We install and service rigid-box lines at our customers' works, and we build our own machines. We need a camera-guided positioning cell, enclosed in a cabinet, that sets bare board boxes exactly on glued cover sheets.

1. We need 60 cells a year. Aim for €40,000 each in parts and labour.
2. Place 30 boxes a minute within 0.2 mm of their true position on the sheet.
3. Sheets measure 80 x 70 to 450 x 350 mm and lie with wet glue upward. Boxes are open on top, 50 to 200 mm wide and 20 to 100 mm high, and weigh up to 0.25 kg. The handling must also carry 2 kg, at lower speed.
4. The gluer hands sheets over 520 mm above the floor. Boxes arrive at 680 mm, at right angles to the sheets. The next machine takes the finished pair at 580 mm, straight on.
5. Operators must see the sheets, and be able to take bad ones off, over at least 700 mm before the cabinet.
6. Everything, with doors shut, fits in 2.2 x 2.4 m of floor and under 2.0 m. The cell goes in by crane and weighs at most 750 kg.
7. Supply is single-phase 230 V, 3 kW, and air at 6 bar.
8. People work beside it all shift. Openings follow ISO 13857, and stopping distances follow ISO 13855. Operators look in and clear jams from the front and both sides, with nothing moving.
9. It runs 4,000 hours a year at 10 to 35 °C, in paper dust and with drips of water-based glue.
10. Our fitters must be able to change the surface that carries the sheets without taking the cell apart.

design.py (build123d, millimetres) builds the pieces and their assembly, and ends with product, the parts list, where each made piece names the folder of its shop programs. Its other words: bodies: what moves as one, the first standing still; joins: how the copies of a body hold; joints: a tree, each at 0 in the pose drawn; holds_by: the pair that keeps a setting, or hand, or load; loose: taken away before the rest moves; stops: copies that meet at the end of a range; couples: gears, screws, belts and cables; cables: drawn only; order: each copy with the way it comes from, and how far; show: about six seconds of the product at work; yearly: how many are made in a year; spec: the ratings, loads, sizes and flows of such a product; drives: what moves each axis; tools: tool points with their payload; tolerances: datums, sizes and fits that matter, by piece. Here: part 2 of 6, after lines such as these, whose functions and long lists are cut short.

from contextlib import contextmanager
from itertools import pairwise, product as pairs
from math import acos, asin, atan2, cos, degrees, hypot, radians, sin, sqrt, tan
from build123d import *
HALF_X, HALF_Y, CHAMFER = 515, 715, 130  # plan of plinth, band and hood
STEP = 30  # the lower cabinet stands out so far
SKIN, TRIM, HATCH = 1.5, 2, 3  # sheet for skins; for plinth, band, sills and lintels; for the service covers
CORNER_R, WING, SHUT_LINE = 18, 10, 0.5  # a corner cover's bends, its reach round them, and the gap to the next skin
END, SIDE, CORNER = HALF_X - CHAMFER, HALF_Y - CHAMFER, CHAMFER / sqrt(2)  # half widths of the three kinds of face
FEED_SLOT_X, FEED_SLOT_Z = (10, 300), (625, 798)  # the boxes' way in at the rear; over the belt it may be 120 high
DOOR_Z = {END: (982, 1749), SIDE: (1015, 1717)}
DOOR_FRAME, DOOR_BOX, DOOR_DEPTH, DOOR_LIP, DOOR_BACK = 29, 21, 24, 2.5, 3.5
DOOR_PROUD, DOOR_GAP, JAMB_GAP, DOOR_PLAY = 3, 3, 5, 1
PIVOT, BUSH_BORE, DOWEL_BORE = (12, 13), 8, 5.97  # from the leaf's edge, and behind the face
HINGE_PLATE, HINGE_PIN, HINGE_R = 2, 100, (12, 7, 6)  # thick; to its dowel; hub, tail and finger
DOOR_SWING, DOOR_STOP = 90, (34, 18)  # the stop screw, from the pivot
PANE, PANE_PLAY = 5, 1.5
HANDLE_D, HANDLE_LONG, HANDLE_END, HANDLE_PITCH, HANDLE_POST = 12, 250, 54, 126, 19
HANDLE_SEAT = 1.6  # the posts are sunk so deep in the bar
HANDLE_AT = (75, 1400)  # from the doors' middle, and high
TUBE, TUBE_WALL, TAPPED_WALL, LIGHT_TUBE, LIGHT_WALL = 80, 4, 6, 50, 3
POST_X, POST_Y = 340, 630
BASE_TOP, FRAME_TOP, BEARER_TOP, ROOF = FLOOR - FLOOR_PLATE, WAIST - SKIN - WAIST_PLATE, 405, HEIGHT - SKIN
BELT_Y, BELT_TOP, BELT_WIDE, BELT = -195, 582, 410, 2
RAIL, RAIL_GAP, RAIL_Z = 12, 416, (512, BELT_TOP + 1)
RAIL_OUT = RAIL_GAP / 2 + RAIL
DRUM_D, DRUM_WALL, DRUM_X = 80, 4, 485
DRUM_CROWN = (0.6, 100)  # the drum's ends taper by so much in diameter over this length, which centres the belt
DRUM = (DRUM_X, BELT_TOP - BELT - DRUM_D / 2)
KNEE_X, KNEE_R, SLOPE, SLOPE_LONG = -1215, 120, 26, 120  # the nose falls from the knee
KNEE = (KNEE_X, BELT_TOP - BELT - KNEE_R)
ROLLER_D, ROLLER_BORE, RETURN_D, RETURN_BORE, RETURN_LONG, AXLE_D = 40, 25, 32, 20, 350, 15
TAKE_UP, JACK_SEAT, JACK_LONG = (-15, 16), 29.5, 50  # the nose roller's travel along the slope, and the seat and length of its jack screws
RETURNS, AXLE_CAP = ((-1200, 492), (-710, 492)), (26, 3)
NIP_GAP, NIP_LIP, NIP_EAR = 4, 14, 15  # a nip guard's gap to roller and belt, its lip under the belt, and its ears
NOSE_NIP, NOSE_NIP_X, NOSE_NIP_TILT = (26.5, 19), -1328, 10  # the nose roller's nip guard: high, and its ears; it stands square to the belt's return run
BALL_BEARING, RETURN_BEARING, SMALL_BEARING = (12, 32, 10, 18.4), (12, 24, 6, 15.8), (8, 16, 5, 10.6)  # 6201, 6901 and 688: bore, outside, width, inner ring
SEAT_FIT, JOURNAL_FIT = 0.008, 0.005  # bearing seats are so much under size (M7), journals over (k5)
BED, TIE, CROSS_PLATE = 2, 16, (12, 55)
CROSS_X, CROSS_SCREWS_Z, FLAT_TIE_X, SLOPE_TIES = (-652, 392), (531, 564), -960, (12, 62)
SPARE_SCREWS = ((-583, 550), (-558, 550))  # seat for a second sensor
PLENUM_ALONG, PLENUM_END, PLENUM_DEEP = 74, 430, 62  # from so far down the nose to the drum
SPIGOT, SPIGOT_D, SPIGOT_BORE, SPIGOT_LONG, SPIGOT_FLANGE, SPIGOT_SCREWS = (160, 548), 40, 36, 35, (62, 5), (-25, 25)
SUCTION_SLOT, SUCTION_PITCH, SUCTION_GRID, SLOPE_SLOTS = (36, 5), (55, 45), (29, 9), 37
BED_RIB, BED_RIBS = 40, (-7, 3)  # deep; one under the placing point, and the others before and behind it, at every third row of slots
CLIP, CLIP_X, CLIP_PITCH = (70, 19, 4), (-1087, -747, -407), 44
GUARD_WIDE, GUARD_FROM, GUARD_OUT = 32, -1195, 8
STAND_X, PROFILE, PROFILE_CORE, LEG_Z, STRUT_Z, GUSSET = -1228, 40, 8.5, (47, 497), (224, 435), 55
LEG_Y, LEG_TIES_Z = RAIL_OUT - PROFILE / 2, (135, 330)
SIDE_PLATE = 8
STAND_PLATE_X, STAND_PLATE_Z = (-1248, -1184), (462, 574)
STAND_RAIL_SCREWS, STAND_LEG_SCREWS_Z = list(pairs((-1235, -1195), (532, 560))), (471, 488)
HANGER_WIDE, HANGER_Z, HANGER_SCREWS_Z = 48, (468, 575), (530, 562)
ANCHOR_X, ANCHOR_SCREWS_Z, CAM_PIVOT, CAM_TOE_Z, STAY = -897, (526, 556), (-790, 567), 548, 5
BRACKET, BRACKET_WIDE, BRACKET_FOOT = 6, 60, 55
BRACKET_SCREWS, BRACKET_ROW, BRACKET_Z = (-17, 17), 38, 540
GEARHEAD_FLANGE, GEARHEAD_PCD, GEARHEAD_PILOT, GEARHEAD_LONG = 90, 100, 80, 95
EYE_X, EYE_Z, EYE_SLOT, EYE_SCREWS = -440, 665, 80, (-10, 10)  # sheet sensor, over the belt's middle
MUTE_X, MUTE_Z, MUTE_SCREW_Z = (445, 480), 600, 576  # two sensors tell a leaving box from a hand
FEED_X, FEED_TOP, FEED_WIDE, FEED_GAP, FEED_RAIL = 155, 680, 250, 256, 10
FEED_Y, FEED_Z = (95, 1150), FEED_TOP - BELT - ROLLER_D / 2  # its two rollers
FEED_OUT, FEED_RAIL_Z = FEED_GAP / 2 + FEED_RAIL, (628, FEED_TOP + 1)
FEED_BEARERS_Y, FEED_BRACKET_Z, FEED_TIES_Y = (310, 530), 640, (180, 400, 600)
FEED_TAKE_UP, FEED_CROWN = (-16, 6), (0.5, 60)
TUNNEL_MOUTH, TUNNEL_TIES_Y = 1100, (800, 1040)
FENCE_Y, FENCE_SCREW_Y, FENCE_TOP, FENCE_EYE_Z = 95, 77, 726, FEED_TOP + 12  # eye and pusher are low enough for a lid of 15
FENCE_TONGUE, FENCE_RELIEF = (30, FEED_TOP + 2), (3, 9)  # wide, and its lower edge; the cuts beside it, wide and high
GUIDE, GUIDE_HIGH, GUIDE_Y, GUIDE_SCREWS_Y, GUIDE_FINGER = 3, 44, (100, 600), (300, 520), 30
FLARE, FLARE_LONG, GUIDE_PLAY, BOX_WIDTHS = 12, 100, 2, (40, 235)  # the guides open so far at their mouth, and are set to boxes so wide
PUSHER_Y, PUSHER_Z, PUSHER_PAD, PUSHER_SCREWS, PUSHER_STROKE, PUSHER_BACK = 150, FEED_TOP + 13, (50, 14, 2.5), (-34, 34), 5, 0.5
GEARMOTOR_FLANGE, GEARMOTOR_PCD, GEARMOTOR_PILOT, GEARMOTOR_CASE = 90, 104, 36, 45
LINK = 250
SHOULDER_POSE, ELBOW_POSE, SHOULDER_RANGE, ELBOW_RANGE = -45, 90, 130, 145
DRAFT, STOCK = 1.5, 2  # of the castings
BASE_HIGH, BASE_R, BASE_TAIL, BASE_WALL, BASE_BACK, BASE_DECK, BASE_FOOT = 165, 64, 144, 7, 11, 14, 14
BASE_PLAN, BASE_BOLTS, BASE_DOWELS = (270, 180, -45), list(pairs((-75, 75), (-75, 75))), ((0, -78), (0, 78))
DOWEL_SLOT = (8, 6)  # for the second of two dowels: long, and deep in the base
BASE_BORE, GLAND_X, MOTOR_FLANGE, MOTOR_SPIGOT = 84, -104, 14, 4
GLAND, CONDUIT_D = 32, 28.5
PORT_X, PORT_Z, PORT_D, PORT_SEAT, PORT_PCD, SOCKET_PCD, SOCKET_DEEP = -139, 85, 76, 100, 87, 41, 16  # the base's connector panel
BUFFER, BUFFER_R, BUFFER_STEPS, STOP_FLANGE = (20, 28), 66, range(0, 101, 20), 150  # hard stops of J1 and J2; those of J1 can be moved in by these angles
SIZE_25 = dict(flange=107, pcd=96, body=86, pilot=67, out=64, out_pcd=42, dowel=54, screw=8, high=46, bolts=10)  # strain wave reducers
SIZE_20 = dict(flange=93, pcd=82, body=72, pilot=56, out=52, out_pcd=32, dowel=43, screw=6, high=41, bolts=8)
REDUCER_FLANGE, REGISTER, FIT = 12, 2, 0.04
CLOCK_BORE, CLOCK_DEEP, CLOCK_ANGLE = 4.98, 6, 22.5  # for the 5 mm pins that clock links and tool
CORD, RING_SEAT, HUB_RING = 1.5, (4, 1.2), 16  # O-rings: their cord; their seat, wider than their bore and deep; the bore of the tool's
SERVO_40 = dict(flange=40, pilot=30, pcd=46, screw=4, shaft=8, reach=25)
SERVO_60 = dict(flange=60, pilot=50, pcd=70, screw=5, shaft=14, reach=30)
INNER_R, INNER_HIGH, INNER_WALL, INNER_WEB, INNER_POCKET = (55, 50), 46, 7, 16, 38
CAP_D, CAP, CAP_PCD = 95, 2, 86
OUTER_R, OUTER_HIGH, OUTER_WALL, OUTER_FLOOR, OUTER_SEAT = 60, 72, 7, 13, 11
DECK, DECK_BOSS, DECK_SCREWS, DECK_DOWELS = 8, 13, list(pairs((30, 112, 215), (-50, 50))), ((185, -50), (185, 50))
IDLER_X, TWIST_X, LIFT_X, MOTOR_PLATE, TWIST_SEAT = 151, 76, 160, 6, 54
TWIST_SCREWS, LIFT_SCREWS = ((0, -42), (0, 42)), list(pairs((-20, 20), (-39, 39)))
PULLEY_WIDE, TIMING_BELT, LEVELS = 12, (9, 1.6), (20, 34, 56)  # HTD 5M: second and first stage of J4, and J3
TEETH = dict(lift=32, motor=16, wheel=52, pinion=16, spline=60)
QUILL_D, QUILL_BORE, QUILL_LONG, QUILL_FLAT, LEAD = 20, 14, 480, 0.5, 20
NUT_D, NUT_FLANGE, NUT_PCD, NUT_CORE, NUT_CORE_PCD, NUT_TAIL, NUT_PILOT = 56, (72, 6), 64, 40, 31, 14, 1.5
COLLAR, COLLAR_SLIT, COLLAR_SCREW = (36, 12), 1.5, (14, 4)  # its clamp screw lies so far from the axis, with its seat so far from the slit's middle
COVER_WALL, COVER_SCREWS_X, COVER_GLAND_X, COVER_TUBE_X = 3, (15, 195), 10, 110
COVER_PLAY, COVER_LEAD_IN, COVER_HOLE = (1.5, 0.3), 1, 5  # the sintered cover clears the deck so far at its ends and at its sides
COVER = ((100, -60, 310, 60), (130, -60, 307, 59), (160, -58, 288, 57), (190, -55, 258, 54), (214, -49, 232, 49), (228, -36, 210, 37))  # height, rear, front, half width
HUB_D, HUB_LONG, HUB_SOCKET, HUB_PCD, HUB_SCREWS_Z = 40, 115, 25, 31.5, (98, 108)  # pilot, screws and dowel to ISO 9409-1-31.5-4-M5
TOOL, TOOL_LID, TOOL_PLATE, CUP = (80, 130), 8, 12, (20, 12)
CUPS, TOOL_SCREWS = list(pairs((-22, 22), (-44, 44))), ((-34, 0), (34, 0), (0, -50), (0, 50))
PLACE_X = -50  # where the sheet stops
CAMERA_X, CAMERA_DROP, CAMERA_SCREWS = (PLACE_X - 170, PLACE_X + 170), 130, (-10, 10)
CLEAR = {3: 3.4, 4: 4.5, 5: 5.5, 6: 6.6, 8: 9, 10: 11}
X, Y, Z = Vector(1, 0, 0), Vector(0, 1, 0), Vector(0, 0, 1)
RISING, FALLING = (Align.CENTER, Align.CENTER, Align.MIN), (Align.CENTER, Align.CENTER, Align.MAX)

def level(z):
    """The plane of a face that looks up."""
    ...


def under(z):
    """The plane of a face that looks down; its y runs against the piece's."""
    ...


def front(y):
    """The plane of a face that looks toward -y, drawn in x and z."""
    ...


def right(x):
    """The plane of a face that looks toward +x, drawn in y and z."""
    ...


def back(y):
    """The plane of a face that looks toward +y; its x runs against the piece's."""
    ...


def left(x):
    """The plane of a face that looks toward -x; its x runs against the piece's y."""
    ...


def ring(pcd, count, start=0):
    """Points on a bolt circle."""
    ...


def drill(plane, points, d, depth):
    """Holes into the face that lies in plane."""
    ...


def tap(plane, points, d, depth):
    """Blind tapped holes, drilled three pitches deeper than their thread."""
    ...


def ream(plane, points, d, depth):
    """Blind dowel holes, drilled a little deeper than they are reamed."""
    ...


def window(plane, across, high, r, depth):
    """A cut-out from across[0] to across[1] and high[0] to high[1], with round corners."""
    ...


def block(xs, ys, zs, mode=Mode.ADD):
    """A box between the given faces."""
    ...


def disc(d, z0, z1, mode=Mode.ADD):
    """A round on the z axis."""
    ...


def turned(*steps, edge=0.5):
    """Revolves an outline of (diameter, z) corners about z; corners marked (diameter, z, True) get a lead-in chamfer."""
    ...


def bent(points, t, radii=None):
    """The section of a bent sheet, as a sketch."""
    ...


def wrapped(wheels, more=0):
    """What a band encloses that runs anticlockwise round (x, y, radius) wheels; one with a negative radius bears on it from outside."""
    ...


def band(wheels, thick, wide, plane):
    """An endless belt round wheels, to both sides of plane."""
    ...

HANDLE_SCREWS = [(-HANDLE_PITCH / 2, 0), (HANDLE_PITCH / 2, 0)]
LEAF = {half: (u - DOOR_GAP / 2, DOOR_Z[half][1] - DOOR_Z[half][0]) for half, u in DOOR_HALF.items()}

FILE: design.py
def make_hinge_plate():
    """Is held to a rail by a dowel and by the pivot's bush at its origin. Its finger meets the stop screw's head before the leaf meets the jamb."""
    (hub, tail, tip), reach = HINGE_R, hypot(*DOOR_STOP)
    finger = atan2(DOOR_STOP[1], DOOR_STOP[0]) + acos((hub - tip) / reach) - acos((hub + CAP_HEAD[5][0] / 2) / reach) + radians(DOOR_SWING)
    with BuildPart() as plate:
        with BuildSketch() as plan:
            add(wrapped([(0, 0, hub), (HINGE_PIN, 0, tail)]))
            add(wrapped([(0, 0, hub), (reach * cos(finger), reach * sin(finger), tip)]))
            fillet(plan.vertices().sort_by_distance((hub / 2, hub, 0))[0], 15)
        extrude(amount=HINGE_PLATE / 2, both=True)
        drill(level(HINGE_PLATE / 2), [(0, 0)], BUSH_BORE, HINGE_PLATE)
        drill(level(HINGE_PLATE / 2), [(HINGE_PIN, 0)], DOWEL_BORE, HINGE_PLATE)
    return plate.part


def pane(half):
    """Flat about its middle, with the handle's holes toward +x."""
    wide, high = LEAF[half]
    with BuildPart() as glazing:
        with BuildSketch():
            RectangleRounded(wide - 2 * (DOOR_BOX + PANE_PLAY), high - 2 * (DOOR_BOX + PANE_PLAY), 3)
        extrude(amount=PANE / 2, both=True)
        u, v = (wide + DOOR_GAP) / 2 - HANDLE_AT[0], HANDLE_AT[1] - sum(DOOR_Z[half]) / 2
        drill(level(PANE / 2), [(u, v + along) for along, _ in HANDLE_SCREWS], CLEAR[4], PANE)
    return glazing.part


def make_front_pane():
    return pane(END)


def make_side_pane():
    return pane(SIDE)


def make_handle_bar():  # its tenons are knurled for the plastic ends
    grip, tenon = HANDLE_LONG / 2 - HANDLE_END, 8.08
    with BuildPart() as bar:
        turned((0, -grip - 14), (tenon, -grip - 14, True), (tenon, -grip), (HANDLE_D, -grip), (HANDLE_D, grip), (tenon, grip), (tenon, grip + 14, True), (0, grip + 14))
        seats = [(0, along) for along, _ in HANDLE_SCREWS]
        drill(right(HANDLE_D / 2), seats, 8, HANDLE_SEAT)
        tap(right(HANDLE_D / 2 - HANDLE_SEAT), seats, 4, 6.5)
    return bar.part


def make_handle_end():
    with BuildPart() as end:
        turned((8, 0, True), (HANDLE_D, 0), (HANDLE_D, HANDLE_END - 2), (HANDLE_D - 4, HANDLE_END), (0, HANDLE_END), (0, 17), (8, 17), edge=0.3)
    return end.part


def make_handle_post():
    with BuildPart() as post:
        turned((CLEAR[4], 0), (7.9, 0, True), (7.9, HANDLE_POST, True), (CLEAR[4], HANDLE_POST), edge=0.3)
    return post.part


# ================================================================ sheet conveyor; x and z are the cell's, y = 0 is the middle of most plates
def on_slope(along, depth):
    """A point so far down the nose from the knee, and so deep under the belt's running face."""
    s, c = sin(radians(SLOPE)), cos(radians(SLOPE))
    return KNEE[0] - (KNEE_R - depth) * s - along * c, KNEE[1] + (KNEE_R - depth) * c - along * s


NOSE, TIP = (on_slope(SLOPE_LONG + out, ROLLER_D / 2) for out in (0, TAKE_UP[1]))  # the roller, and the rails' round end
BED_SUNK = 0.2  # the bed lies just under the belt
BED_UNDER = BELT_TOP - BELT - BED_SUNK - BED
TIES = [(on_slope(s, BED_SUNK + BED + TIE / 2), SLOPE) for s in SLOPE_TIES] + [((FLAT_TIE_X, BED_UNDER - TIE / 2), 0)]
BED_RIBS_X = [PLACE_X + 3 * k * SUCTION_PITCH[0] for k in range(*BED_RIBS)]
PLENUM_INSIDE = RAIL_GAP - 2 * BED
TIE_SCREWS = [p for p, _ in TIES] + list(pairs(CROSS_X, CROSS_SCREWS_Z))
HANGER_SCREWS = [(RETURNS[1][0], z) for z in HANGER_SCREWS_Z]
ANCHOR_SCREWS = [(ANCHOR_X, z) for z in ANCHOR_SCREWS_Z]
BELT_BRACKET_SCREWS = [(x + v, BRACKET_Z) for x in (-POST_X, POST_X) for v in BRACKET_SCREWS]
CLIP_SCREWS_X = [x + s * CLIP_PITCH / 2 for x in CLIP_X for s in (-1, 1)]
GUARD_SCREW_X, GUARD_SCREW_ALONG = GUARD_FROM - 10, 88
EDGE = RAIL_Z[1] - BELT_TOP + BELT  # the rails stand so far above the bed
SLOPE_TOP = Plane((on_slope(GUARD_SCREW_ALONG, -EDGE)[0], 0, on_slope(GUARD_SCREW_ALONG, -EDGE)[1]), (cos(radians(SLOPE)), 0, sin(radians(SLOPE))), (-sin(radians(SLOPE)), 0, cos(radians(SLOPE))))
JACK = Plane((on_slope(SLOPE_LONG + JACK_SEAT, ROLLER_D / 2)[0], 0, on_slope(SLOPE_LONG + JACK_SEAT, ROLLER_D / 2)[1]), Y, -SLOPE_TOP.x_dir)
GEARHEAD_SCREWS = [(DRUM[0] + u, DRUM[1] + v) for u, v in ring(GEARHEAD_PCD, 4, 45)]


def rail():
    """A side of the conveyor, about y = 0, with the holes that both sides have."""
    low, high = RAIL_Z
    with BuildPart() as side:
        with BuildSketch(Plane.XZ):
            add(wrapped([(DRUM[0], high - 5, 5), (*KNEE, KNEE_R + EDGE), (*TIP, ROLLER_D / 2 + EDGE), (NOSE[0] + 70, low - 20, -20), (DRUM[0], low + 5, 5)]))
            with Locations(DRUM):
                RectangleRounded(GEARHEAD_FLANGE + 16, GEARHEAD_FLANGE + 16, 10)
            with Locations(on_slope(SLOPE_LONG + sum(TAKE_UP) / 2, ROLLER_D / 2)):
                SlotCenterToCenter(TAKE_UP[1] - TAKE_UP[0], BALL_BEARING[0] + 0.4, SLOPE, mode=Mode.SUBTRACT)  # take-up
            with Locations(on_slope(SLOPE_LONG + JACK_SEAT + 5, ROLLER_D / 2)):
                Rectangle(10, 13, SLOPE, mode=Mode.SUBTRACT)  # for the jack screw's head
        extrude(amount=RAIL / 2, both=True)
        face = front(-RAIL / 2)
        drill(face, TIE_SCREWS, CLEAR[6], RAIL)
        drill(JACK, [(0, 0)], CLEAR[5], JACK_SEAT)
        drill(face, [*STAND_RAIL_SCREWS, *HANGER_SCREWS, *ANCHOR_SCREWS, CAM_PIVOT, *BELT_BRACKET_SCREWS], 6, RAIL)
        drill(face, SPARE_SCREWS, 4, RAIL)
        tap(level(high), [(x, 0) for x in (*CLIP_SCREWS_X, GUARD_SCREW_X)], 4, 10)
        tap(SLOPE_TOP, [(0, 0)], 4, 10)
    return side.part


def make_near_rail():
    with BuildPart() as side:
        add(rail())
        drill(front(-RAIL / 2), [DRUM], CLEAR[6], RAIL)
        drill(front(-RAIL / 2), [(x, MUTE_SCREW_Z) for x in MUTE_X], 6, RAIL)
    return side.part


def make_far_rail():
    with BuildPart() as side:
        add(rail())
        face = front(-RAIL / 2)
        drill(face, [DRUM], GEARHEAD_PILOT + 0.5, RAIL)
        drill(face, [(EYE_X + v, BRACKET_Z) for v in EYE_SCREWS], 6, RAIL)
        with Locations(*(face.location * Pos(*p) for p in GEARHEAD_SCREWS)):
            CounterSinkHole(CLEAR[6] / 2, 6.8, RAIL, 90)
        drill(face, [SPIGOT], SPIGOT_BORE, RAIL)
        drill(face, [(SPIGOT[0] + u, SPIGOT[1]) for u in SPIGOT_SCREWS], 4, RAIL)
    return side.part


def make_sheet_belt():
    return band([(*DRUM, DRUM_D / 2), (*KNEE, KNEE_R), (*NOSE, ROLLER_D / 2), *((*p, -RETURN_D / 2 - BELT) for p in RETURNS)], BELT, BELT_WIDE, Plane.XZ)


BED_KNEE = (KNEE[0] - (KNEE_R - BED_SUNK) * tan(radians(SLOPE / 2)), BED_UNDER + BED)


def make_bed():  # the belt slides on it, and is sucked down through its slots from nose to drum
    top, (pitch, _), (columns, rows) = BED_UNDER + BED, SUCTION_PITCH, SUCTION_GRID
    x, z = on_slope(SLOPE_SLOTS, BED_SUNK)
    with BuildPart() as bed:
        with BuildSketch(Plane.XZ):
            add(bent([on_slope(SLOPE_LONG + TAKE_UP[0] - 12, BED_SUNK), BED_KNEE, (DRUM[0] - 32, top)], BED, [KNEE_R - BED_SUNK - BED]))
        extrude(amount=RAIL_GAP / 2 - 1, both=True)
        for face, count in ((Plane((BED_RIBS_X[0] + columns * pitch / 2, 0, top)), columns), (Plane((x, 0, z), SLOPE_TOP.x_dir, SLOPE_TOP.z_dir), 1)):
            with BuildSketch(face), GridLocations(*SUCTION_PITCH, count, rows):
                SlotOverall(*SUCTION_SLOT)
            extrude(amount=-BED, mode=Mode.SUBTRACT)
    return bed.part


def make_bed_rib():  # keeps the bed flat under the suction
    with BuildPart() as rib:
        Box(BED, PLENUM_INSIDE - 1, BED_RIB, align=FALLING)
    return rib.part


def make_plenum():  # its sides follow the bed over the knee
    (x0, nose), x1, y, low, bend = on_slope(PLENUM_ALONG, BED_SUNK + BED), PLENUM_END, RAIL_GAP / 2, BED_UNDER - PLENUM_DEEP, 2 * BED + 0.5
    with BuildPart() as pan:
        with BuildSketch(Plane.XZ):
            add(bent([(x1, BED_UNDER), (x1, low), (x0, low), (x0, nose)], BED))
        extrude(amount=y - bend, both=True)
        with BuildSketch(right(x0 + bend)):
            add(bent([(y, BED_UNDER), (y, low), (-y, low), (-y, BED_UNDER)], BED))
        extrude(amount=x1 - x0 - 2 * bend)
        for (x, inward, top), s in pairs(((x0, 1, nose), (x1, -1, BED_UNDER)), (-1, 1)):  # the walls lap at the corners, which are welded shut
            block((x, x + inward * bend), (s * y, s * (y - BED)), (low + bend, BED_UNDER))
            block((x, x + inward * BED), (s * (y - bend), s * (y - BED - 0.5)), (low + bend, top))
        with BuildSketch(Plane.XZ):
            add(wrapped([(*KNEE, KNEE_R - BED_SUNK - BED), (*on_slope(2 * SLOPE_LONG, KNEE_R), KNEE_R - BED_SUNK - BED), (2 * x1, KNEE[1], KNEE_R - BED_SUNK - BED)]))
        extrude(amount=RAIL_GAP, both=True, mode=Mode.INTERSECT)
        drill(front(-y), TIE_SCREWS, CLEAR[6], RAIL_GAP)
        drill(front(y - BED), [SPIGOT], SPIGOT_BORE, BED)
    return pan.part


def tie(wide, high, length, screws):
    """A bar along z about its middle, tapped in both ends."""
    with BuildPart() as bar:
        Box(wide, high, length)
        for end in (level(length / 2), Plane((0, 0, -length / 2), -X, -Z)):
            tap(end, [(0, v) for v in screws], 6, 13)
    return bar.part


def make_tie_bar():
    return tie(TIE, TIE, PLENUM_INSIDE, [0])


def make_cross_plate():
    return tie(*CROSS_PLATE, PLENUM_INSIDE, [z - BED_UNDER + CROSS_PLATE[1] / 2 for z in CROSS_SCREWS_Z])


def roller(d, bore, length, size):
    """A tube along z about its middle, with a seat for a bearing of that size in each end."""
    seat, wide = size[1] - SEAT_FIT, size[2]
    z = length / 2
    with BuildPart() as shell:
        turned((seat, -z, True), (d, -z, True), (d, z, True), (seat, z, True), (seat, z - wide), (bore, z - wide), (bore, wide - z), (seat, wide - z))
    return shell.part


def axle(length, roller_long, size, jacked=False):
    """The fixed axle of a roller: its shoulders lie behind the bearings' inner rings. It is tapped in its ends, or across them for jack screws."""
    bore, wide = size[0] + JOURNAL_FIT, size[2]
    z, shoulder = length / 2, roller_long / 2 - wide
    with BuildPart() as shaft:
        turned((0, -z), (bore, -z, True), (bore, -shoulder), (AXLE_D, -shoulder), (AXLE_D, shoulder), (bore, shoulder), (bore, z, True), (0, z))
        if jacked:
            drill(right(AXLE_D / 2), [(0, s * (z - RAIL / 2)) for s in (-1, 1)], 5, AXLE_D)
        else:
            tap(level(z), [(0, 0)], 6, 12)
            tap(under(-z), [(0, 0)], 6, 12)
    return shaft.part


def make_nose_roller():
    return roller(ROLLER_D, ROLLER_BORE, BELT_WIDE, BALL_BEARING)


def make_nose_axle():
    return axle(2 * RAIL_OUT, BELT_WIDE, BALL_BEARING, jacked=True)


def make_return_roller():
    return roller(RETURN_D, RETURN_BORE, RETURN_LONG, RETURN_BEARING)


def make_return_axle():
    return axle(2 * (RAIL_OUT - TRIM), RETURN_LONG, RETURN_BEARING)


def make_nip_guard():
    """Closes the nip where the belt runs onto a return roller, whose axis is its y; the axle's screws clamp its ears."""
    x, top, ear, bend = RETURN_D / 2 + NIP_GAP, RETURN_D / 2 - NIP_GAP, NIP_EAR / 2, 2 * TRIM + 0.5
    with BuildPart() as guard:
        with BuildSketch(Plane.XZ):
            add(bent([(x, -ear), (x, top), (x + NIP_LIP, top)], TRIM))
        extrude(amount=RAIL_OUT - bend, both=True)
        with BuildSketch(level(-ear)):
            add(bent([(-ear, RAIL_OUT), (x + TRIM, RAIL_OUT), (x + TRIM, -RAIL_OUT), (-ear, -RAIL_OUT)], TRIM))
        extrude(amount=NIP_EAR)
        drill(front(-RAIL_OUT), [(0, 0)], CLEAR[6], 2 * RAIL_OUT)
    return guard.part


def make_nose_nip_guard():
    """Hangs from the plenum and closes the nip where the belt runs onto the nose roller, over the whole take-up; its ears lie inside the rails."""
    (high, ear), y = NOSE_NIP, RAIL_GAP / 2
    with BuildPart() as guard:
        with BuildSketch():
            add(bent([(-ear, y), (0, y), (0, -y), (-ear, -y)], TRIM))
        extrude(amount=-high)
    return guard.part


def make_axle_cap():
    """Lies under the screw of a return roller's axle."""
    d, thick = AXLE_CAP
    with BuildPart() as cap:
        disc(d, 0, thick)
        drill(level(thick), [(0, 0)], CLEAR[6], thick)
    return cap.part


DRUM_BORE, DRIVE_HUB, IDLE_HUB, END_GAP = DRUM_D - 2 * DRUM_WALL, 30, 20, (RAIL_GAP - BELT_WIDE) / 2
DRUM_SCREW = 12  # from the driven end
KEYWAY = (6, 12.8)  # to DIN 6885 in a bore of 20: wide, and its floor from the axis


def crowned(d, wide, less, taper):
    """The running face of a flat belt's drum: a cylinder between two slender cones."""
    return (d - less, 0, True), (d, taper), (d, wide - taper), (d - less, wide, True)


def make_drum():  # z = 0 is its driven end
    with BuildPart() as drum:
        turned((DRUM_BORE, 0, True), *crowned(DRUM_D, BELT_WIDE, *DRUM_CROWN), (DRUM_BORE, BELT_WIDE, True), (DRUM_BORE, BELT_WIDE - IDLE_HUB),
               (DRUM_BORE - 2, BELT_WIDE - IDLE_HUB), (DRUM_BORE - 2, DRIVE_HUB), (DRUM_BORE, DRIVE_HUB))
        drill(right(DRUM_D / 2), [(0, DRUM_SCREW)], CLEAR[6], 2 * DRUM_WALL)
    return drum.part


def make_drive_hub():
    with BuildPart() as hub:
        turned((20, 0, True), (DRUM_BORE + 0.06, 0, True), (DRUM_BORE + 0.06, DRIVE_HUB, True), (20, DRIVE_HUB, True))
        block((0, KEYWAY[1]), (-KEYWAY[0] / 2, KEYWAY[0] / 2), (0, DRIVE_HUB), Mode.SUBTRACT)
        drill(right(DRUM_D / 2), [(0, DRUM_SCREW)], 6, DRUM_D / 2 - 10)
    return hub.part


def make_idle_hub():
    seat, wide = BALL_BEARING[1] - SEAT_FIT, BALL_BEARING[2]
    with BuildPart() as hub:
        turned((seat, 0, True), (DRUM_BORE + 0.06, 0, True), (DRUM_BORE + 0.06, IDLE_HUB, True), (ROLLER_BORE, IDLE_HUB), (ROLLER_BORE, wide), (seat, wide))
    return hub.part


def make_stub_axle():  # carries the free end of a driven roller
    bore, wide = BALL_BEARING[0] + JOURNAL_FIT, BALL_BEARING[2]
    with BuildPart() as stub:
        turned((0, 0), (AXLE_D, 0, True), (AXLE_D, END_GAP), (bore, END_GAP), (bore, END_GAP + wide + 1, True), (0, END_GAP + wide + 1))
        drill(under(0), [(0, 0)], 6, END_GAP + wide + 1)
    return stub.part


def make_spigot():  # for a 40 mm suction hose; it is screwed to the rail on liquid gasket
    flange, thick = SPIGOT_FLANGE
    with BuildPart() as spigot:
        turned((SPIGOT_BORE, 0), (flange, 0, True), (flange, thick), (SPIGOT_D, thick), (SPIGOT_D, SPIGOT_LONG, True), (SPIGOT_BORE, SPIGOT_LONG))
        drill(level(thick), [(u, 0) for u in SPIGOT_SCREWS], CLEAR[4], thick)
    return spigot.part


def make_nose_guard():
    """Covers a rail's nose and its jack screw; about y = 0. Its slots set it clear of the belt's edge on either side."""
    r, top, bottom = ROLLER_D / 2 + EDGE, RAIL_Z[1], TIP[1] - ROLLER_D / 2 - EDGE
    knee, tip = (KNEE[0] - (KNEE_R + EDGE) * tan(radians(SLOPE / 2)), top), (TIP[0] - r / tan(radians(SLOPE / 2)), bottom)
    with BuildPart() as guard:
        with BuildSketch(Plane.XZ):
            add(bent([(GUARD_FROM, top), knee, tip, (TIP[0] + 5, bottom)], TRIM, [KNEE_R + EDGE, r]))
        extrude(amount=GUARD_WIDE / 2, both=True)
        for face in (Plane((GUARD_SCREW_X, 0, top)), SLOPE_TOP):
            with BuildSketch(face):
                SlotCenterToCenter(2 * GUARD_OUT, CLEAR[4], 90)
            extrude(amount=TRIM, mode=Mode.SUBTRACT)
    return guard.part


def make_belt_clip():
    """Lies on a rail and keeps the belt's edge down."""
    long, wide, thick = CLIP
    with BuildPart() as clip:
        with BuildSketch():
            with Locations((0, (wide - RAIL) / 2)):
                RectangleRounded(long, wide, 3)
        extrude(amount=thick)
        with Locations((0, 0, thick)), GridLocations(CLIP_PITCH, 0, 2, 1):
            CounterSinkHole(CLEAR[4] / 2, 4.5, thick, 90)
    return clip.part


def make_stand_plate():
    """Joins rail and leg and carries a return roller; about y = 0."""
    with BuildPart() as plate:
        with BuildSketch(Plane.XZ):
            with Locations((sum(STAND_PLATE_X) / 2, sum(STAND_PLATE_Z) / 2)):
                RectangleRounded(STAND_PLATE_X[1] - STAND_PLATE_X[0], STAND_PLATE_Z[1] - STAND_PLATE_Z[0], 5)
        extrude(amount=SIDE_PLATE / 2, both=True)
        drill(front(-SIDE_PLATE / 2), [*STAND_RAIL_SCREWS, RETURNS[0], *((STAND_X, z) for z in STAND_LEG_SCREWS_Z)], CLEAR[6], SIDE_PLATE)
    return plate.part


def make_hanger():
    """Carries the second return roller; it is set along its slots until the belt runs straight."""
    with BuildPart() as plate:
        with BuildSketch(Plane.XZ):
            with Locations((RETURNS[1][0], sum(HANGER_Z) / 2)):
                RectangleRounded(HANGER_WIDE, HANGER_Z[1] - HANGER_Z[0], 8)
            with Locations(*HANGER_SCREWS):
                SlotCenterToCenter(6, CLEAR[6], mode=Mode.SUBTRACT)
        extrude(amount=SIDE_PLATE / 2, both=True)
        drill(front(-SIDE_PLATE / 2), [RETURNS[1]], CLEAR[6], SIDE_PLATE)
    return plate.part


def make_stay_anchor():
    with BuildPart() as anchor:
        with BuildSketch(Plane.XZ):
            with Locations((ANCHOR_X, sum(ANCHOR_SCREWS_Z) / 2)):
                RectangleRounded(22, 54, 3)
        extrude(amount=SIDE_PLATE / 2, both=True)
        drill(front(-SIDE_PLATE / 2), ANCHOR_SCREWS, CLEAR[6], SIDE_PLATE)
    return anchor.part


def make_tracking_cam():
    """Its toe bears on the hanger, and so squares the return roller to the belt."""
    with BuildPart() as cam:
        with BuildSketch(Plane.XZ):
            add(wrapped([(*CAM_PIVOT, 14), (RETURNS[1][0] - HANGER_WIDE / 2 - 9, CAM_TOE_Z, 9)]))
        extrude(amount=SIDE_PLATE / 2, both=True)
        drill(front(-SIDE_PLATE / 2), [CAM_PIVOT], CLEAR[6], SIDE_PLATE)
    return cam.part


def make_stay():
    """Backs the cam's screw against the anchor."""
    with BuildPart() as stay:
        with BuildSketch(Plane.XZ):
            add(wrapped([(*ANCHOR_SCREWS[0], 9), (*CAM_PIVOT, 9)]))
        extrude(amount=STAY / 2, both=True)
        drill(front(-STAY / 2), [ANCHOR_SCREWS[0], CAM_PIVOT], CLEAR[6], STAY)
    return stay.part


def bracket(high):
    """Stands on a bearer with its foot toward -y, and takes a rail's screws so high."""
    with BuildPart() as angle:
        with BuildSketch(Plane.YZ):
            add(bent([(0, high + 15), (0, 0), (-BRACKET_FOOT, 0)], BRACKET, [8]))
        extrude(amount=BRACKET_WIDE / 2, both=True)
        drill(level(BRACKET), [(v, -BRACKET_ROW) for v in BRACKET_SCREWS], CLEAR[6], BRACKET)
        drill(front(-BRACKET), [(v, high) for v in BRACKET_SCREWS], CLEAR[6], BRACKET)
    return angle.part


def make_belt_bracket():
    return bracket(BRACKET_Z - BEARER_TOP)


def make_eye_bracket():  # reaches over the belt from the far rail; the sensor is clamped in its slot
    with BuildPart() as arm:
        with BuildSketch(Plane.YZ):
            add(bent([(-RAIL_OUT - EYE_SLOT / 2 - 15, EYE_Z + 3), (3, EYE_Z + 3), (3, BRACKET_Z - 12)], 3))
        extrude(amount=20, both=True)
        drill(front(0), [(v, BRACKET_Z) for v in EYE_SCREWS], CLEAR[6], 3)
        with BuildSketch(level(EYE_Z)), Locations((0, -RAIL_OUT)):
            SlotCenterToCenter(EYE_SLOT, 12.5, 90)
        extrude(amount=3, mode=Mode.SUBTRACT)
    return arm.part


def make_muting_plate():  # on the near rail; two sensors are screwed into it
    with BuildPart() as plate:
        with BuildSketch(Plane.XZ), Locations((sum(MUTE_X) / 2, (MUTE_Z + MUTE_SCREW_Z) / 2)):
            RectangleRounded(MUTE_X[1] - MUTE_X[0] + 28, MUTE_Z - MUTE_SCREW_Z + 28, 5)
        extrude(amount=3)
        drill(front(-3), [(x, MUTE_SCREW_Z) for x in MUTE_X], CLEAR[6], 3)
        drill(front(-3), [(x, MUTE_Z) for x in MUTE_X], 12, 3)
    return plate.part


# ---------------------------------------------------------------- stand and camera beam
def slotted_profile():
    """40 x 40 with four 8 mm T-slots."""
    with BuildSketch() as profile:
        RectangleRounded(PROFILE, PROFILE, 3)
        Circle(PROFILE_CORE / 2, mode=Mode.SUBTRACT)
        with PolarLocations(0, 4):
            Polygon((21, -4.1), (21, 4.1), (16, 4.1), (16, 10), (13, 10), (8, 5), (8, -5), (13, -10), (16, -10), (16, -4.1), align=None, mode=Mode.SUBTRACT)
        with GridLocations(30, 30, 2, 2):
            RectangleRounded(5.5, 5.5, 1, mode=Mode.SUBTRACT)
    return profile.sketch


def make_leg():
    with BuildPart() as leg:
        extrude(slotted_profile(), LEG_Z[1] - LEG_Z[0])
        drill(under(0), [(0, 0)], 10, 35)
    return leg.part


def make_strut():
    with BuildPart() as strut:
        extrude(slotted_profile(), LEG_Y - PROFILE / 2, both=True)
    return strut.part


def make_camera_beam():
    half = POST_X - LIGHT_TUBE / 2
    with BuildPart() as beam:
        extrude(slotted_profile(), half, both=True)
        drill(level(half), [(0, 0)], 10, 25)
        drill(under(-half), [(0, 0)], 10, 25)
    return beam.part


def make_camera_bracket():  # hangs under the beam
    with BuildPart() as hanger:
        with BuildSketch(Plane.YZ):
            add(bent([(-18, 0), (25, 0), (25, -CAMERA_DROP - 20)], 3))
        extrude(amount=20, both=True)
        drill(level(0), [(0, 0)], CLEAR[6], 3)
        drill(front(22), [(v, -CAMERA_DROP) for v in CAMERA_SCREWS], CLEAR[3], 3)
    return hanger.part


# ================================================================ box feed; x is the cell's y
FEED_UNDER = FEED_TOP - BELT - BED_SUNK - BED
FEED_TIES, TUNNEL_TIES = ([(y, FEED_UNDER - TIE / 2) for y in row] for row in (FEED_TIES_Y, TUNNEL_TIES_Y))
FEED_BRACKET_SCREWS = [(y + v, FEED_BRACKET_Z) for y in FEED_BEARERS_Y for v in BRACKET_SCREWS]
GEARMOTOR_SCREWS = [(FEED_Y[1] + u, FEED_Z + v) for u, v in ring(GEARMOTOR_PCD, 4, 45)]


def feed_rail():
    low, high = FEED_RAIL_Z
    with BuildPart() as side:
        with BuildSketch(Plane.XZ):
            with Locations((sum(FEED_Y) / 2, (low + high) / 2)):
                RectangleRounded(FEED_Y[1] - FEED_Y[0] + 60, high - low, 4)
            with Locations((FEED_Y[1], FEED_Z)):
                RectangleRounded(GEARMOTOR_FLANGE + 6, GEARMOTOR_FLANGE + 6, 8)
            with Locations((FEED_Y[0] + sum(FEED_TAKE_UP) / 2, FEED_Z)):
                SlotCenterToCenter(FEED_TAKE_UP[1] - FEED_TAKE_UP[0], 7.2, mode=Mode.SUBTRACT)  # take-up
        extrude(amount=FEED_RAIL / 2, both=True)
        drill(front(-FEED_RAIL / 2), FEED_TIES + TUNNEL_TIES, CLEAR[6], FEED_RAIL)
        drill(front(-FEED_RAIL / 2), FEED_BRACKET_SCREWS, 6, FEED_RAIL)
        tap(level(high), [(y, 0) for y in (FENCE_SCREW_Y, *GUIDE_SCREWS_Y)], 5, 10)
    return side.part


def make_feed_rail():
    with BuildPart() as side:
        add(feed_rail())
        drill(front(-FEED_RAIL / 2), [(FEED_Y[1], FEED_Z)], CLEAR[6], FEED_RAIL)
    return side.part


def make_feed_motor_rail():
    with BuildPart() as side:
        add(feed_rail())
        drill(front(-FEED_RAIL / 2), [(FEED_Y[1], FEED_Z)], GEARMOTOR_PILOT + 0.5, FEED_RAIL)
        drill(front(-FEED_RAIL / 2), GEARMOTOR_SCREWS, 6, FEED_RAIL)
    return side.part


def make_feed_belt():
    return band([(y, FEED_Z, ROLLER_D / 2) for y in FEED_Y], BELT, FEED_WIDE, Plane.XZ)


def make_feed_bed():
    with BuildPart() as bed:
        block((FEED_Y[0] + 20, FEED_Y[1] - 20), (1 - FEED_GAP / 2, FEED_GAP / 2 - 1), (FEED_UNDER, FEED_UNDER + BED))
    return bed.part


def make_feed_tie():
    return tie(TIE, TIE, FEED_GAP, [0])


def make_feed_roller():
    return roller(ROLLER_D, ROLLER_BORE, FEED_WIDE, BALL_BEARING)


def make_feed_axle():
    return axle(FEED_GAP, FEED_WIDE, BALL_BEARING)


def make_feed_drum():  # z = 0 is its driven end
    seat, wide = BALL_BEARING[1] - SEAT_FIT, BALL_BEARING[2]
    with BuildPart() as drum:
        turned((15, 0, True), *crowned(ROLLER_D, FEED_WIDE, *FEED_CROWN), (seat, FEED_WIDE, True), (seat, FEED_WIDE - wide), (ROLLER_BORE, FEED_WIDE - wide),
               (ROLLER_BORE, FEED_WIDE - wide - 6), (0, FEED_WIDE - wide - 6), (0, 30), (15, 30))
        drill(right(ROLLER_D / 2), [(0, DRUM_SCREW)], 6, ROLLER_D / 2)
    return drum.part


def make_feed_bracket():
    return bracket(FEED_BRACKET_Z - BEARER_TOP)


def make_tunnel():
    """Covers the belt from the rear skin outward."""
    half, top, start = FEED_OUT + SKIN, FEED_SLOT_Z[1] + SKIN, HALF_Y + STEP + SHUT_LINE
    with BuildPart() as tunnel:
        with BuildSketch(right(start)):
            add(bent([(-half, FEED_RAIL_Z[0]), (-half, top), (half, top), (half, FEED_RAIL_Z[0])], SKIN))
        extrude(amount=TUNNEL_MOUTH - start)
        drill(front(-half), TUNNEL_TIES, CLEAR[6], 2 * half)
    return tunnel.part


GUIDE_ROW = FEED_OUT - FEED_RAIL / 2


def guide(side):
    """Its face is y = 0. Two slotted fingers reach to that side and lie on a rail; its mouth is flared the same way."""
    (start, end), low = GUIDE_Y, FEED_RAIL_Z[1]
    near, far = GUIDE_ROW - BOX_WIDTHS[1] / 2 - GUIDE_PLAY, GUIDE_ROW - BOX_WIDTHS[0] / 2
    flare = (end + FLARE_LONG * cos(radians(FLARE)), side * FLARE_LONG * sin(radians(FLARE)))
    with BuildPart() as wall:
        with BuildSketch(level(low + 2 * GUIDE)):
            add(bent([(start, 0), (end, 0), flare][::-side], GUIDE))
        extrude(amount=GUIDE_HIGH - 2 * GUIDE)
        for x in GUIDE_SCREWS_Y:
            with BuildSketch(right(x)):
                add(bent([(side * (far + 12), low), (0, low), (0, low + GUIDE_HIGH)][::side], GUIDE))
            extrude(amount=GUIDE_FINGER / 2, both=True)
        with BuildSketch(level(low)), Locations(*[(x, side * (near + far) / 2) for x in GUIDE_SCREWS_Y]):
            SlotCenterToCenter(far - near, CLEAR[5], 90)
        extrude(amount=GUIDE, mode=Mode.SUBTRACT)
    return wall.part


def make_box_guide():
    """The datum that the box is pushed against."""
    return guide(1)


def make_pusher_guide():
    wide, high, _ = PUSHER_PAD
    with BuildPart() as wall:
        add(guide(-1))
        window(front(-GUIDE), (PUSHER_Y - wide / 2 - 1, PUSHER_Y + wide / 2 + 1), (FEED_TOP, PUSHER_Z + high / 2 + 1), 2, GUIDE)
        drill(front(-GUIDE), [(PUSHER_Y + u, PUSHER_Z) for u in PUSHER_SCREWS], 4, GUIDE)
    return wall.part


def make_fence():
    """Stops the box, which the running belt keeps against it;"""
    (wide, edge), (gap, high), low, heel = FENCE_TONGUE, FENCE_RELIEF, FEED_RAIL_Z[1], FENCE_SCREW_Y - 10
    with BuildPart() as fence:
        with BuildSketch(Plane.XZ):
            add(bent([(FENCE_Y, FENCE_TOP), (FENCE_Y, low), (heel, low)], 3))
        extrude(amount=FEED_OUT + 3, both=True)
        block((heel, FENCE_Y), (-wide / 2 - gap, wide / 2 + gap), (low, low + high), Mode.SUBTRACT)
        block((FENCE_Y - 3, FENCE_Y), (-wide / 2, wide / 2), (edge, low + high))
        drill(level(low + 3), [(FENCE_SCREW_Y, s * (FEED_OUT - FEED_RAIL / 2)) for s in (-1, 1)], CLEAR[5], 3)
        drill(right(FENCE_Y), [(0, FENCE_EYE_Z)], 12, 3)
    return fence.part


# ================================================================ arm; x runs out along each link
def oval(rear, nose, r):
    """A round-ended plan from x = rear to x = nose."""
    with BuildSketch() as plan:
        with Locations(((rear + nose) / 2, 0)):
            SlotOverall(nose - rear, 2 * r)
    return plan.sketch


def at_height(piece, z):
    """The edges that lie in one level."""
    return piece.edges().filter_by(lambda e: all(abs(e.position_at(u).Z - z) < 0.01 for u in (0, 0.5, 1)))


def case_bolts(size):
    return ring(size["pcd"], size["bolts"], 180 / size["bolts"])


def output_bolts(size):
    return ring(size["out_pcd"], 8)


def clock_dowel(size):
    return ring(size["dowel"], 1, CLOCK_ANGLE)


def buffer_seats(angle):
    """Where the two fixed buffers stand that stop a link's own at that angle to either side."""
    a = radians(angle) + 2 * asin(BUFFER[0] / 2 / BUFFER_R)
    return [(BUFFER_R * cos(a), s * BUFFER_R * sin(a)) for s in (-1, 1)]


ELBOW_BUFFERS = [(LINK + u, v) for u, v in buffer_seats(ELBOW_RANGE)]
PORT_SCREWS, SOCKETS = ring(PORT_PCD, 4, 45), dict(zip(("Vacuum union", "Motor socket", "Encoder socket"), ring(SOCKET_PCD, 3, 90)))

def base_plan(r, tail, corner):
    """Round about the shoulder and square at the tail."""
    return wrapped([(0, 0, r), (corner - tail, r - corner, corner), (corner - tail, corner - r, corner)])


def base_casting():
    long, wide, middle = BASE_PLAN
    with BuildPart() as casting:
        with BuildSketch(level(-STOCK)):
            with Locations((middle, 0)):
                RectangleRounded(long, wide, 15)
        extrude(amount=BASE_FOOT + STOCK, taper=DRAFT)
        extrude(level(BASE_FOOT) * base_plan(BASE_R, BASE_TAIL, 15), BASE_HIGH + STOCK - BASE_FOOT, taper=DRAFT)
        fillet(casting.faces().filter_by(Plane.XY).sort_by(Axis.Z)[1].inner_wires()[0].edges(), 3.5)
        extrude(level(-STOCK) * base_plan(BASE_R - BASE_WALL, BASE_TAIL - BASE_BACK, 12), BASE_HIGH - BASE_DECK + STOCK, taper=DRAFT, mode=Mode.SUBTRACT)
        fillet(casting.faces().filter_by(Plane.XY).sort_by(Axis.Z)[2].edges(), 4)
    return casting.part


def skim(z0, z1):
    """Takes the machining stock off a casting's bottom and top."""
    block((-LINK, 2 * LINK), (-LINK, LINK), (z0, z1), Mode.INTERSECT)


def dowel_slot(dowels):
    """The first of two dowels locates a piece; the second, in this slot, only clocks it."""
    with BuildSketch() as slot:
        with Locations(dowels[1]):
            SlotOverall(DOWEL_SLOT[0], 6, 90)
    return slot.sketch


def make_arm_base():
    with BuildPart() as base:
        add(base_casting())
        skim(0, BASE_HIGH)
        top = level(BASE_HIGH)
        drill(top, [(0, 0)], BASE_BORE, BASE_DECK)
        drill(top, case_bolts(SIZE_25), 5, BASE_DECK + 1)
        drill(top, [(GLAND_X, 0)], GLAND, BASE_DECK)  # M32 x 1.5 for the conduit's gland
        drill(left(-BASE_TAIL), [(0, PORT_Z)], PORT_SEAT, BASE_TAIL + PORT_X)
        drill(left(PORT_X), [(0, PORT_Z)], PORT_D, BASE_BACK)  # a hand reaches the J1 motor's plugs through it
        drill(left(PORT_X), [(u, PORT_Z + v) for u, v in PORT_SCREWS], 4, BASE_BACK)
        drill(level(BASE_FOOT), BASE_BOLTS, CLEAR[8], BASE_FOOT)
        drill(level(BASE_FOOT), BASE_DOWELS[:1], 6, BASE_FOOT)
        extrude(dowel_slot(BASE_DOWELS), DOWEL_SLOT[1], mode=Mode.SUBTRACT)
    return base.part


def make_socket_plate():
    with BuildPart() as plate:
        disc(PORT_SEAT - 2, 0, 3)
        drill(level(3), SOCKETS.values(), 22.5, 3)
        drill(level(3), PORT_SCREWS, CLEAR[4], 3)
    return plate.part


def make_shoulder_flange():
    """Centres the J1 motor under its reducer, seats an O-ring for each, and carries the stops; z = 0 lies on the base."""
    outside, seat, pilot, top, low = STOP_FLANGE, SIZE_25["pilot"], SERVO_60["pilot"], MOTOR_FLANGE, -MOTOR_SPIGOT
    more, deep = RING_SEAT
    with BuildPart() as flange:
        turned((pilot, low + deep, True), (pilot + more, low + deep), (pilot + more, low), (BASE_BORE - 0.1, low, True), (BASE_BORE - 0.1, 0), (outside, 0, True), (outside, top, True),
               (seat + more, top), (seat + more, top - deep), (seat, top - deep, True), (seat, top - 3.5), (pilot, top - 3.5), edge=0.4)
        drill(level(top), case_bolts(SIZE_25), CLEAR[5], top)
        drill(level(top), [p for less in BUFFER_STEPS for p in buffer_seats(SHOULDER_RANGE - less)], 8, top)
        tap(under(-MOTOR_SPIGOT), ring(SERVO_60["pcd"], 4, 45), 5, 8.5)
    return flange.part


def inner_link_casting():
    (r1, r2), body, top, pocket = INNER_R, INNER_HIGH - 4, INNER_HIGH + STOCK, INNER_POCKET
    with BuildPart() as casting:
        extrude(level(-STOCK) * wrapped([(0, 0, r1), (LINK, 0, r2)]), body + STOCK, taper=DRAFT)
        fillet(casting.edges().group_by(Axis.Z)[-1], 3.5)
        with BuildSketch(level(body)):
            Circle(r1 - 7)
            with Locations((LINK, 0)):
                Circle(r2 - 12)
            with Locations(*ELBOW_BUFFERS):
                Circle(BUFFER[0] / 2 + 1)
        extrude(amount=top - body, taper=DRAFT)
        fillet(at_height(casting, body).filter_by(lambda e: e.is_closed), 2)
        with BuildSketch(level(top)):
            Circle(pocket)
        extrude(amount=INNER_WEB + STOCK - top, taper=DRAFT, mode=Mode.SUBTRACT)
        with BuildSketch(level(-STOCK)):
            with Locations((LINK, 0)):
                Circle(pocket)
        extrude(amount=INNER_HIGH - INNER_WEB, taper=DRAFT, mode=Mode.SUBTRACT)
        with BuildSketch(level(-STOCK)) as hollows:
            add(wrapped([(0, 0, r1), (LINK, 0, r2)], -INNER_WALL))
            with Locations((0, 0), (LINK, 0)):
                Circle(pocket + 11, mode=Mode.SUBTRACT)
            with Locations((LINK / 2, 0)):
                Rectangle(INNER_WALL - 1, 2 * r1, mode=Mode.SUBTRACT)  # cross rib
            with Locations((BUFFER_R - 15, 0)):
                SlotCenterToCenter(30, BUFFER[0], mode=Mode.SUBTRACT)  # boss for the J1 buffer
            fillet(hollows.vertices().filter_by(lambda v: abs(v.X - BUFFER_R) > 0.1), 5)
        extrude(amount=body - INNER_WALL + STOCK, taper=DRAFT, mode=Mode.SUBTRACT)
        fillet(at_height(casting, body - INNER_WALL), 3)
        fillet(at_height(casting, INNER_WEB + STOCK) + at_height(casting, INNER_HIGH - INNER_WEB - STOCK), 3)
    return casting.part


CAP_SCREWS = ring(CAP_PCD, 3)
SHOULDER_DOWEL, ELBOW_DOWEL = clock_dowel(SIZE_25), [(LINK + u, -v) for u, v in clock_dowel(SIZE_20)]


def make_inner_link():
    shoulder, elbow_screws = output_bolts(SIZE_25), [(LINK + u, v) for u, v in output_bolts(SIZE_20)]
    with BuildPart() as link:
        add(inner_link_casting())
        skim(0, INNER_HIGH)
        top, bottom = level(INNER_HIGH), under(0)
        drill(bottom, [(0, 0)], SIZE_25["out"], REGISTER)
        tap(top, CAP_SCREWS, 3, 6)
        drill(top, shoulder, 14, INNER_HIGH - INNER_WEB)
        drill(top, shoulder, CLEAR[8], INNER_HIGH)
        drill(top, [(LINK, 0)], SIZE_20["out"], REGISTER)
        tap(bottom, [(LINK + u, v) for u, v in CAP_SCREWS], 3, 6)
        drill(bottom, elbow_screws, 11, INNER_HIGH - INNER_WEB)
        drill(bottom, elbow_screws, CLEAR[6], INNER_HIGH)
        ream(under(REGISTER), [(u, -v) for u, v in SHOULDER_DOWEL], CLOCK_BORE, CLOCK_DEEP)
        ream(level(INNER_HIGH - REGISTER), ELBOW_DOWEL, CLOCK_BORE, CLOCK_DEEP)
        tap(bottom, [(BUFFER_R, 0)], 8, 16)
        drill(top, ELBOW_BUFFERS, 8, INNER_WALL + 4)
    return link.part


def make_link_cap():
    with BuildPart() as cap:
        disc(CAP_D, 0, CAP)
        drill(level(CAP), CAP_SCREWS, CLEAR[3], CAP)
    return cap.part


def outer_link_casting():
    top, inside = OUTER_HIGH + STOCK, OUTER_R - OUTER_WALL
    with BuildPart() as casting:
        extrude(level(top) * oval(-OUTER_R, LINK + OUTER_R, OUTER_R), -top - STOCK, taper=DRAFT)
        with BuildSketch(level(top)) as room:
            add(oval(-inside, LINK + inside, inside))
            with Locations(*DECK_SCREWS, *DECK_DOWELS):
                Circle(DECK_BOSS / 2, mode=Mode.SUBTRACT)  # bosses for the deck
            fillet(room.vertices().filter_by(lambda v: abs(abs(v.Y) - inside) < 0.01 and 0 < v.X < LINK), 5)
        extrude(amount=OUTER_FLOOR - top, taper=DRAFT, mode=Mode.SUBTRACT)
        fillet(at_height(casting, OUTER_FLOOR), 3)
        with BuildSketch(level(OUTER_FLOOR)):
            with Locations(*[(TWIST_X, 1.1 * v) for _, v in TWIST_SCREWS]):
                RectangleRounded(20, 21, 4)  # and for the J4 motor
        extrude(amount=TWIST_SEAT + STOCK - OUTER_FLOOR, taper=DRAFT)
    return casting.part


def twist_bed():
    """What is milled across both bosses for the J4 motor's plate."""
    with BuildSketch() as bed:
        with Locations((TWIST_X, 0)):
            RectangleRounded(28, 104, 8.5)
    return bed.sketch


IDLER_PLAY = 8  # the hole in which the idler's stub is set to tighten the spline's belt


def make_outer_link():
    with BuildPart() as link:
        add(outer_link_casting())
        skim(0, OUTER_HIGH)
        floor, bottom = level(OUTER_FLOOR), under(0)
        drill(bottom, [(0, 0)], SIZE_20["pilot"], 3.5)
        drill(floor, [(0, 0)], SERVO_60["pilot"], OUTER_FLOOR)
        drill(floor, [(0, 0)], BASE_BORE, OUTER_FLOOR - OUTER_SEAT)
        for face, size in ((bottom, SIZE_20), (level(OUTER_SEAT), SERVO_60)):
            drill(face, [(0, 0)], size["pilot"] + RING_SEAT[0], RING_SEAT[1])
        drill(floor, [(IDLER_X, 0)], 20, OUTER_FLOOR - OUTER_SEAT)
        drill(floor, case_bolts(SIZE_20) + ring(SERVO_60["pcd"], 4, 45), 5, OUTER_FLOOR)
        drill(floor, [(IDLER_X, 0)], IDLER_PLAY, OUTER_FLOOR)
        drill(floor, [(LINK, 0)], NUT_D, OUTER_FLOOR)
        drill(floor, [(LINK + u, v) for u, v in ring(NUT_PCD, 4, 45)], 4, OUTER_FLOOR)
        extrude(level(TWIST_SEAT) * twist_bed(), 2 * STOCK, mode=Mode.SUBTRACT)
        tap(level(TWIST_SEAT), [(TWIST_X + u, v) for u, v in TWIST_SCREWS], 4, 10)
        tap(level(OUTER_HIGH), DECK_SCREWS, 5, 12)
        ream(level(OUTER_HIGH), DECK_DOWELS, DOWEL_BORE, 10)
        drill(floor, [(BUFFER_R, 0)], 8, OUTER_FLOOR)
    return link.part


DECK_END, DECK_R = (OUTER_R - COVER_WALL - play for play in COVER_PLAY)


def make_deck():
    """Closes the outer link, and carries the ball nut and the J3 motor; two dowels hold its bore in line with the link's."""
    with BuildPart() as deck:
        extrude(oval(-DECK_END, LINK + DECK_END, DECK_R), DECK)
        top = level(DECK)
        window(top, (-43, TWIST_X + 26), (-38, 38), 22, DECK)
        drill(top, [(LIFT_X, 0)], 62, DECK)
        drill(top, [(LINK, 0)], NUT_D, DECK)
        drill(top, DECK_SCREWS, CLEAR[5], DECK)
        drill(top, DECK_DOWELS[:1], 6, DECK)
        extrude(dowel_slot(DECK_DOWELS), DECK, mode=Mode.SUBTRACT)
        drill(top, [(LINK + u, v) for u, v in ring(NUT_PCD, 4, 45)] + [(LIFT_X + u, v) for u, v in LIFT_SCREWS], 4, DECK)
        for side in (front(-DECK_R), Plane((0, DECK_R, 0), X, Y)):
            tap(side, [(x, -side.z_dir.Y * DECK / 2) for x in COVER_SCREWS_X], 4, 8.5)
    return deck.part


def motor_plate(servo, long, wide, slots):
    """Slides on its slots to tighten a belt."""
    with BuildPart() as plate:
        with BuildSketch():
            RectangleRounded(long, wide, 5)
            Circle(servo["pilot"] / 2 + 0.2, mode=Mode.SUBTRACT)
            with Locations(*slots):
                SlotCenterToCenter(5, CLEAR[4], mode=Mode.SUBTRACT)
        extrude(amount=MOTOR_PLATE)
        drill(level(MOTOR_PLATE), ring(servo["pcd"], 4, 45), servo["screw"], MOTOR_PLATE)
    return plate.part


def make_lift_plate():
    return motor_plate(SERVO_60, 66, 96, LIFT_SCREWS)


def make_twist_plate():
    return motor_plate(SERVO_40, 50, 102, TWIST_SCREWS)


GROOVE = (3.2, 2.1)  # of an HTD 5M pulley: wide, deep


def tip_r(teeth):
    """An HTD 5M pulley's outside radius."""
    return round(teeth * 5 / radians(360) - 0.57, 2)


def grooves(teeth, z0, z1):
    wide, deep = GROOVE
    with BuildSketch(level(z0)) as cut:
        with PolarLocations(tip_r(teeth) - deep + wide, teeth):
            SlotOverall(2 * wide, wide)
    extrude(cut.sketch, z1 - z0, mode=Mode.SUBTRACT)


RIM = (99, 1)  # under the spline's pulley; its belt runs between this and the idler's wheel


def nut_pulley(teeth, rim=None):
    """Is centred on the end of a rotary nut and screwed to it, round the quill."""
    d = 2 * tip_r(teeth)
    foot = [(rim[0], 0), rim, (d, rim[1])] if rim else [(d, 0)]
    with BuildPart() as pulley:
        turned((QUILL_D + 2, NUT_PILOT), (NUT_CORE, NUT_PILOT), (NUT_CORE, 0, True), *foot, (d, PULLEY_WIDE), (QUILL_D + 2, PULLEY_WIDE, True), edge=0.3)
        grooves(teeth, foot[-1][1], PULLEY_WIDE)
        drill(level(PULLEY_WIDE), ring(NUT_CORE_PCD, 4), CLEAR[4], PULLEY_WIDE)
    return pulley.part


def make_spline_pulley():
    return nut_pulley(TEETH["spline"], RIM)


def make_nut_pulley():
    return nut_pulley(TEETH["lift"])


IDLER_STEP, IDLER_HIGH = LEVELS[1] - LEVELS[0], LEVELS[1] - LEVELS[0] + PULLEY_WIDE
IDLER_HOLES = ring(52, 4)


def make_idler():
    """Pinion and wheel between the two stages of J4, on two 688 bearings."""
    seat, wide = SMALL_BEARING[1] - SEAT_FIT, SMALL_BEARING[2]
    pinion, wheel, top = 2 * tip_r(TEETH["pinion"]), 2 * tip_r(TEETH["wheel"]), IDLER_HIGH
    with BuildPart() as idler:
        turned((seat, 0, True), (pinion, 0), (pinion, IDLER_STEP), (wheel, IDLER_STEP), (wheel, top), (seat, top, True), (seat, top - wide), (14, top - wide), (14, wide), (seat, wide), edge=0.3)
        grooves(TEETH["pinion"], 0, PULLEY_WIDE)
        grooves(TEETH["wheel"], IDLER_STEP, top)
        drill(level(top), IDLER_HOLES, CLEAR[6], PULLEY_WIDE)  # they hold it while its grooves are cut
    return idler.part


def make_idler_stub():
    """The bearings slide on; it ends short of them, so that its screw clamps both inner rings and their spacer."""
    bore, inner = SMALL_BEARING[0] - 0.01, SMALL_BEARING[3]
    foot = LEVELS[0] - OUTER_SEAT
    top = foot + IDLER_HIGH - 0.5
    with BuildPart() as stub:
        turned((0, 0), (16, 0, True), (16, foot - 1), (inner, foot - 1), (inner, foot), (bore, foot), (bore, top, True), (0, top), edge=0.3)
        tap(under(0), [(0, 0)], 5, 9.5)
        tap(level(top), [(0, 0)], 4, 9)
    return stub.part


COLLAR_HEAD_WAY = 8


def make_stop_collar():
    """Is slit on its +x side; a screw across the slit clamps it round the quill."""
    (d, high), (x, seat) = COLLAR, COLLAR_SCREW
    with BuildPart() as collar:
        turned((QUILL_D, 0, True), (d, 0, True), (d, high, True), (QUILL_D, high, True))
        block((0, d), (-COLLAR_SLIT / 2, COLLAR_SLIT / 2), (0, high), Mode.SUBTRACT)
        for size, depth in ((COLLAR_HEAD_WAY, d / 2 - seat), (CLEAR[4], d / 2), (4, d)):
            drill(back(d / 2), [(-x, high / 2)], size, depth)
    return collar.part


def cover_body(wall):
    """The cover's outside, or with a wall the room in it."""
    rows = [(z - wall * (z == COVER[-1][0]), rear + wall, nose - wall * (1 + 0.5 * (k > 1)), r - wall) for k, (z, rear, nose, r) in enumerate(COVER)]
    with BuildPart() as body:
        loft([(level(z) * oval(*plan)).face() for z, *plan in rows])
        extrude(level(rows[0][0]) * oval(*rows[0][1:]), OUTER_HIGH - wall - rows[0][0])
    return body.part


def make_arm_cover():
    top = level(COVER[-1][0])
    with BuildPart() as cover:
        add(cover_body(0))
        add(cover_body(COVER_WALL), mode=Mode.SUBTRACT)
        chamfer(cover.faces().sort_by(Axis.Z)[0].inner_wires()[0].edges(), COVER_LEAD_IN)
        drill(top, [(LINK, 0)], COLLAR[0] + 6, 100)
        drill(top, [(COVER_GLAND_X, 0)], GLAND + 0.5, 2 * COVER_WALL)
        drill(top, [(COVER_TUBE_X, 0)], 8, 2 * COVER_WALL)
        drill(front(-OUTER_R), [(x, OUTER_HIGH + DECK / 2) for x in COVER_SCREWS_X], COVER_HOLE, 2 * OUTER_R)
    return cover.part


HUB_SCREWS, HUB_DOWEL = ring(HUB_PCD, 4, 45), ring(HUB_PCD, 1, 90)


def make_tool_hub():
    """Its socket takes the quill's 20 h7 end; the vacuum passes down its bore, which an O-ring seals to the lid."""
    floor, seat, deep, d = HUB_LONG - HUB_SOCKET, HUB_RING + 2 * CORD, RING_SEAT[1], HUB_D - FIT / 2
    with BuildPart() as hub:
        turned((14, deep), (seat, deep), (seat, 0), (d, 0, True), (d, HUB_LONG, True), (QUILL_D, HUB_LONG, True), (QUILL_D, floor), (5, floor), (5, floor - 12), (14, floor - 12))
        tap(under(0), HUB_SCREWS, 5, 14)
        ream(under(0), [(u, -v) for u, v in HUB_DOWEL], CLOCK_BORE, CLOCK_DEEP)
        drill(right(HUB_D / 2), [(0, z) for z in HUB_SCREWS_Z], 5, HUB_D / 2)
    return hub.part


HEAD_WAY = 9  # the hub's screws bear on the lid: their heads pass plate and gasket


def tool_blank(thick, screw_way):
    with BuildPart() as blank:
        with BuildSketch():
            RectangleRounded(*TOOL, 8)
        extrude(amount=thick)
        drill(level(thick), HUB_SCREWS, screw_way, thick)
    return blank.part


def tool_cover(thick, screw_way):
    with BuildPart() as cover:
        add(tool_blank(thick, screw_way))
        drill(level(thick), [(0, 0)], 12.5, thick)
        drill(level(thick), TOOL_SCREWS, CLEAR[4], thick)
    return cover.part
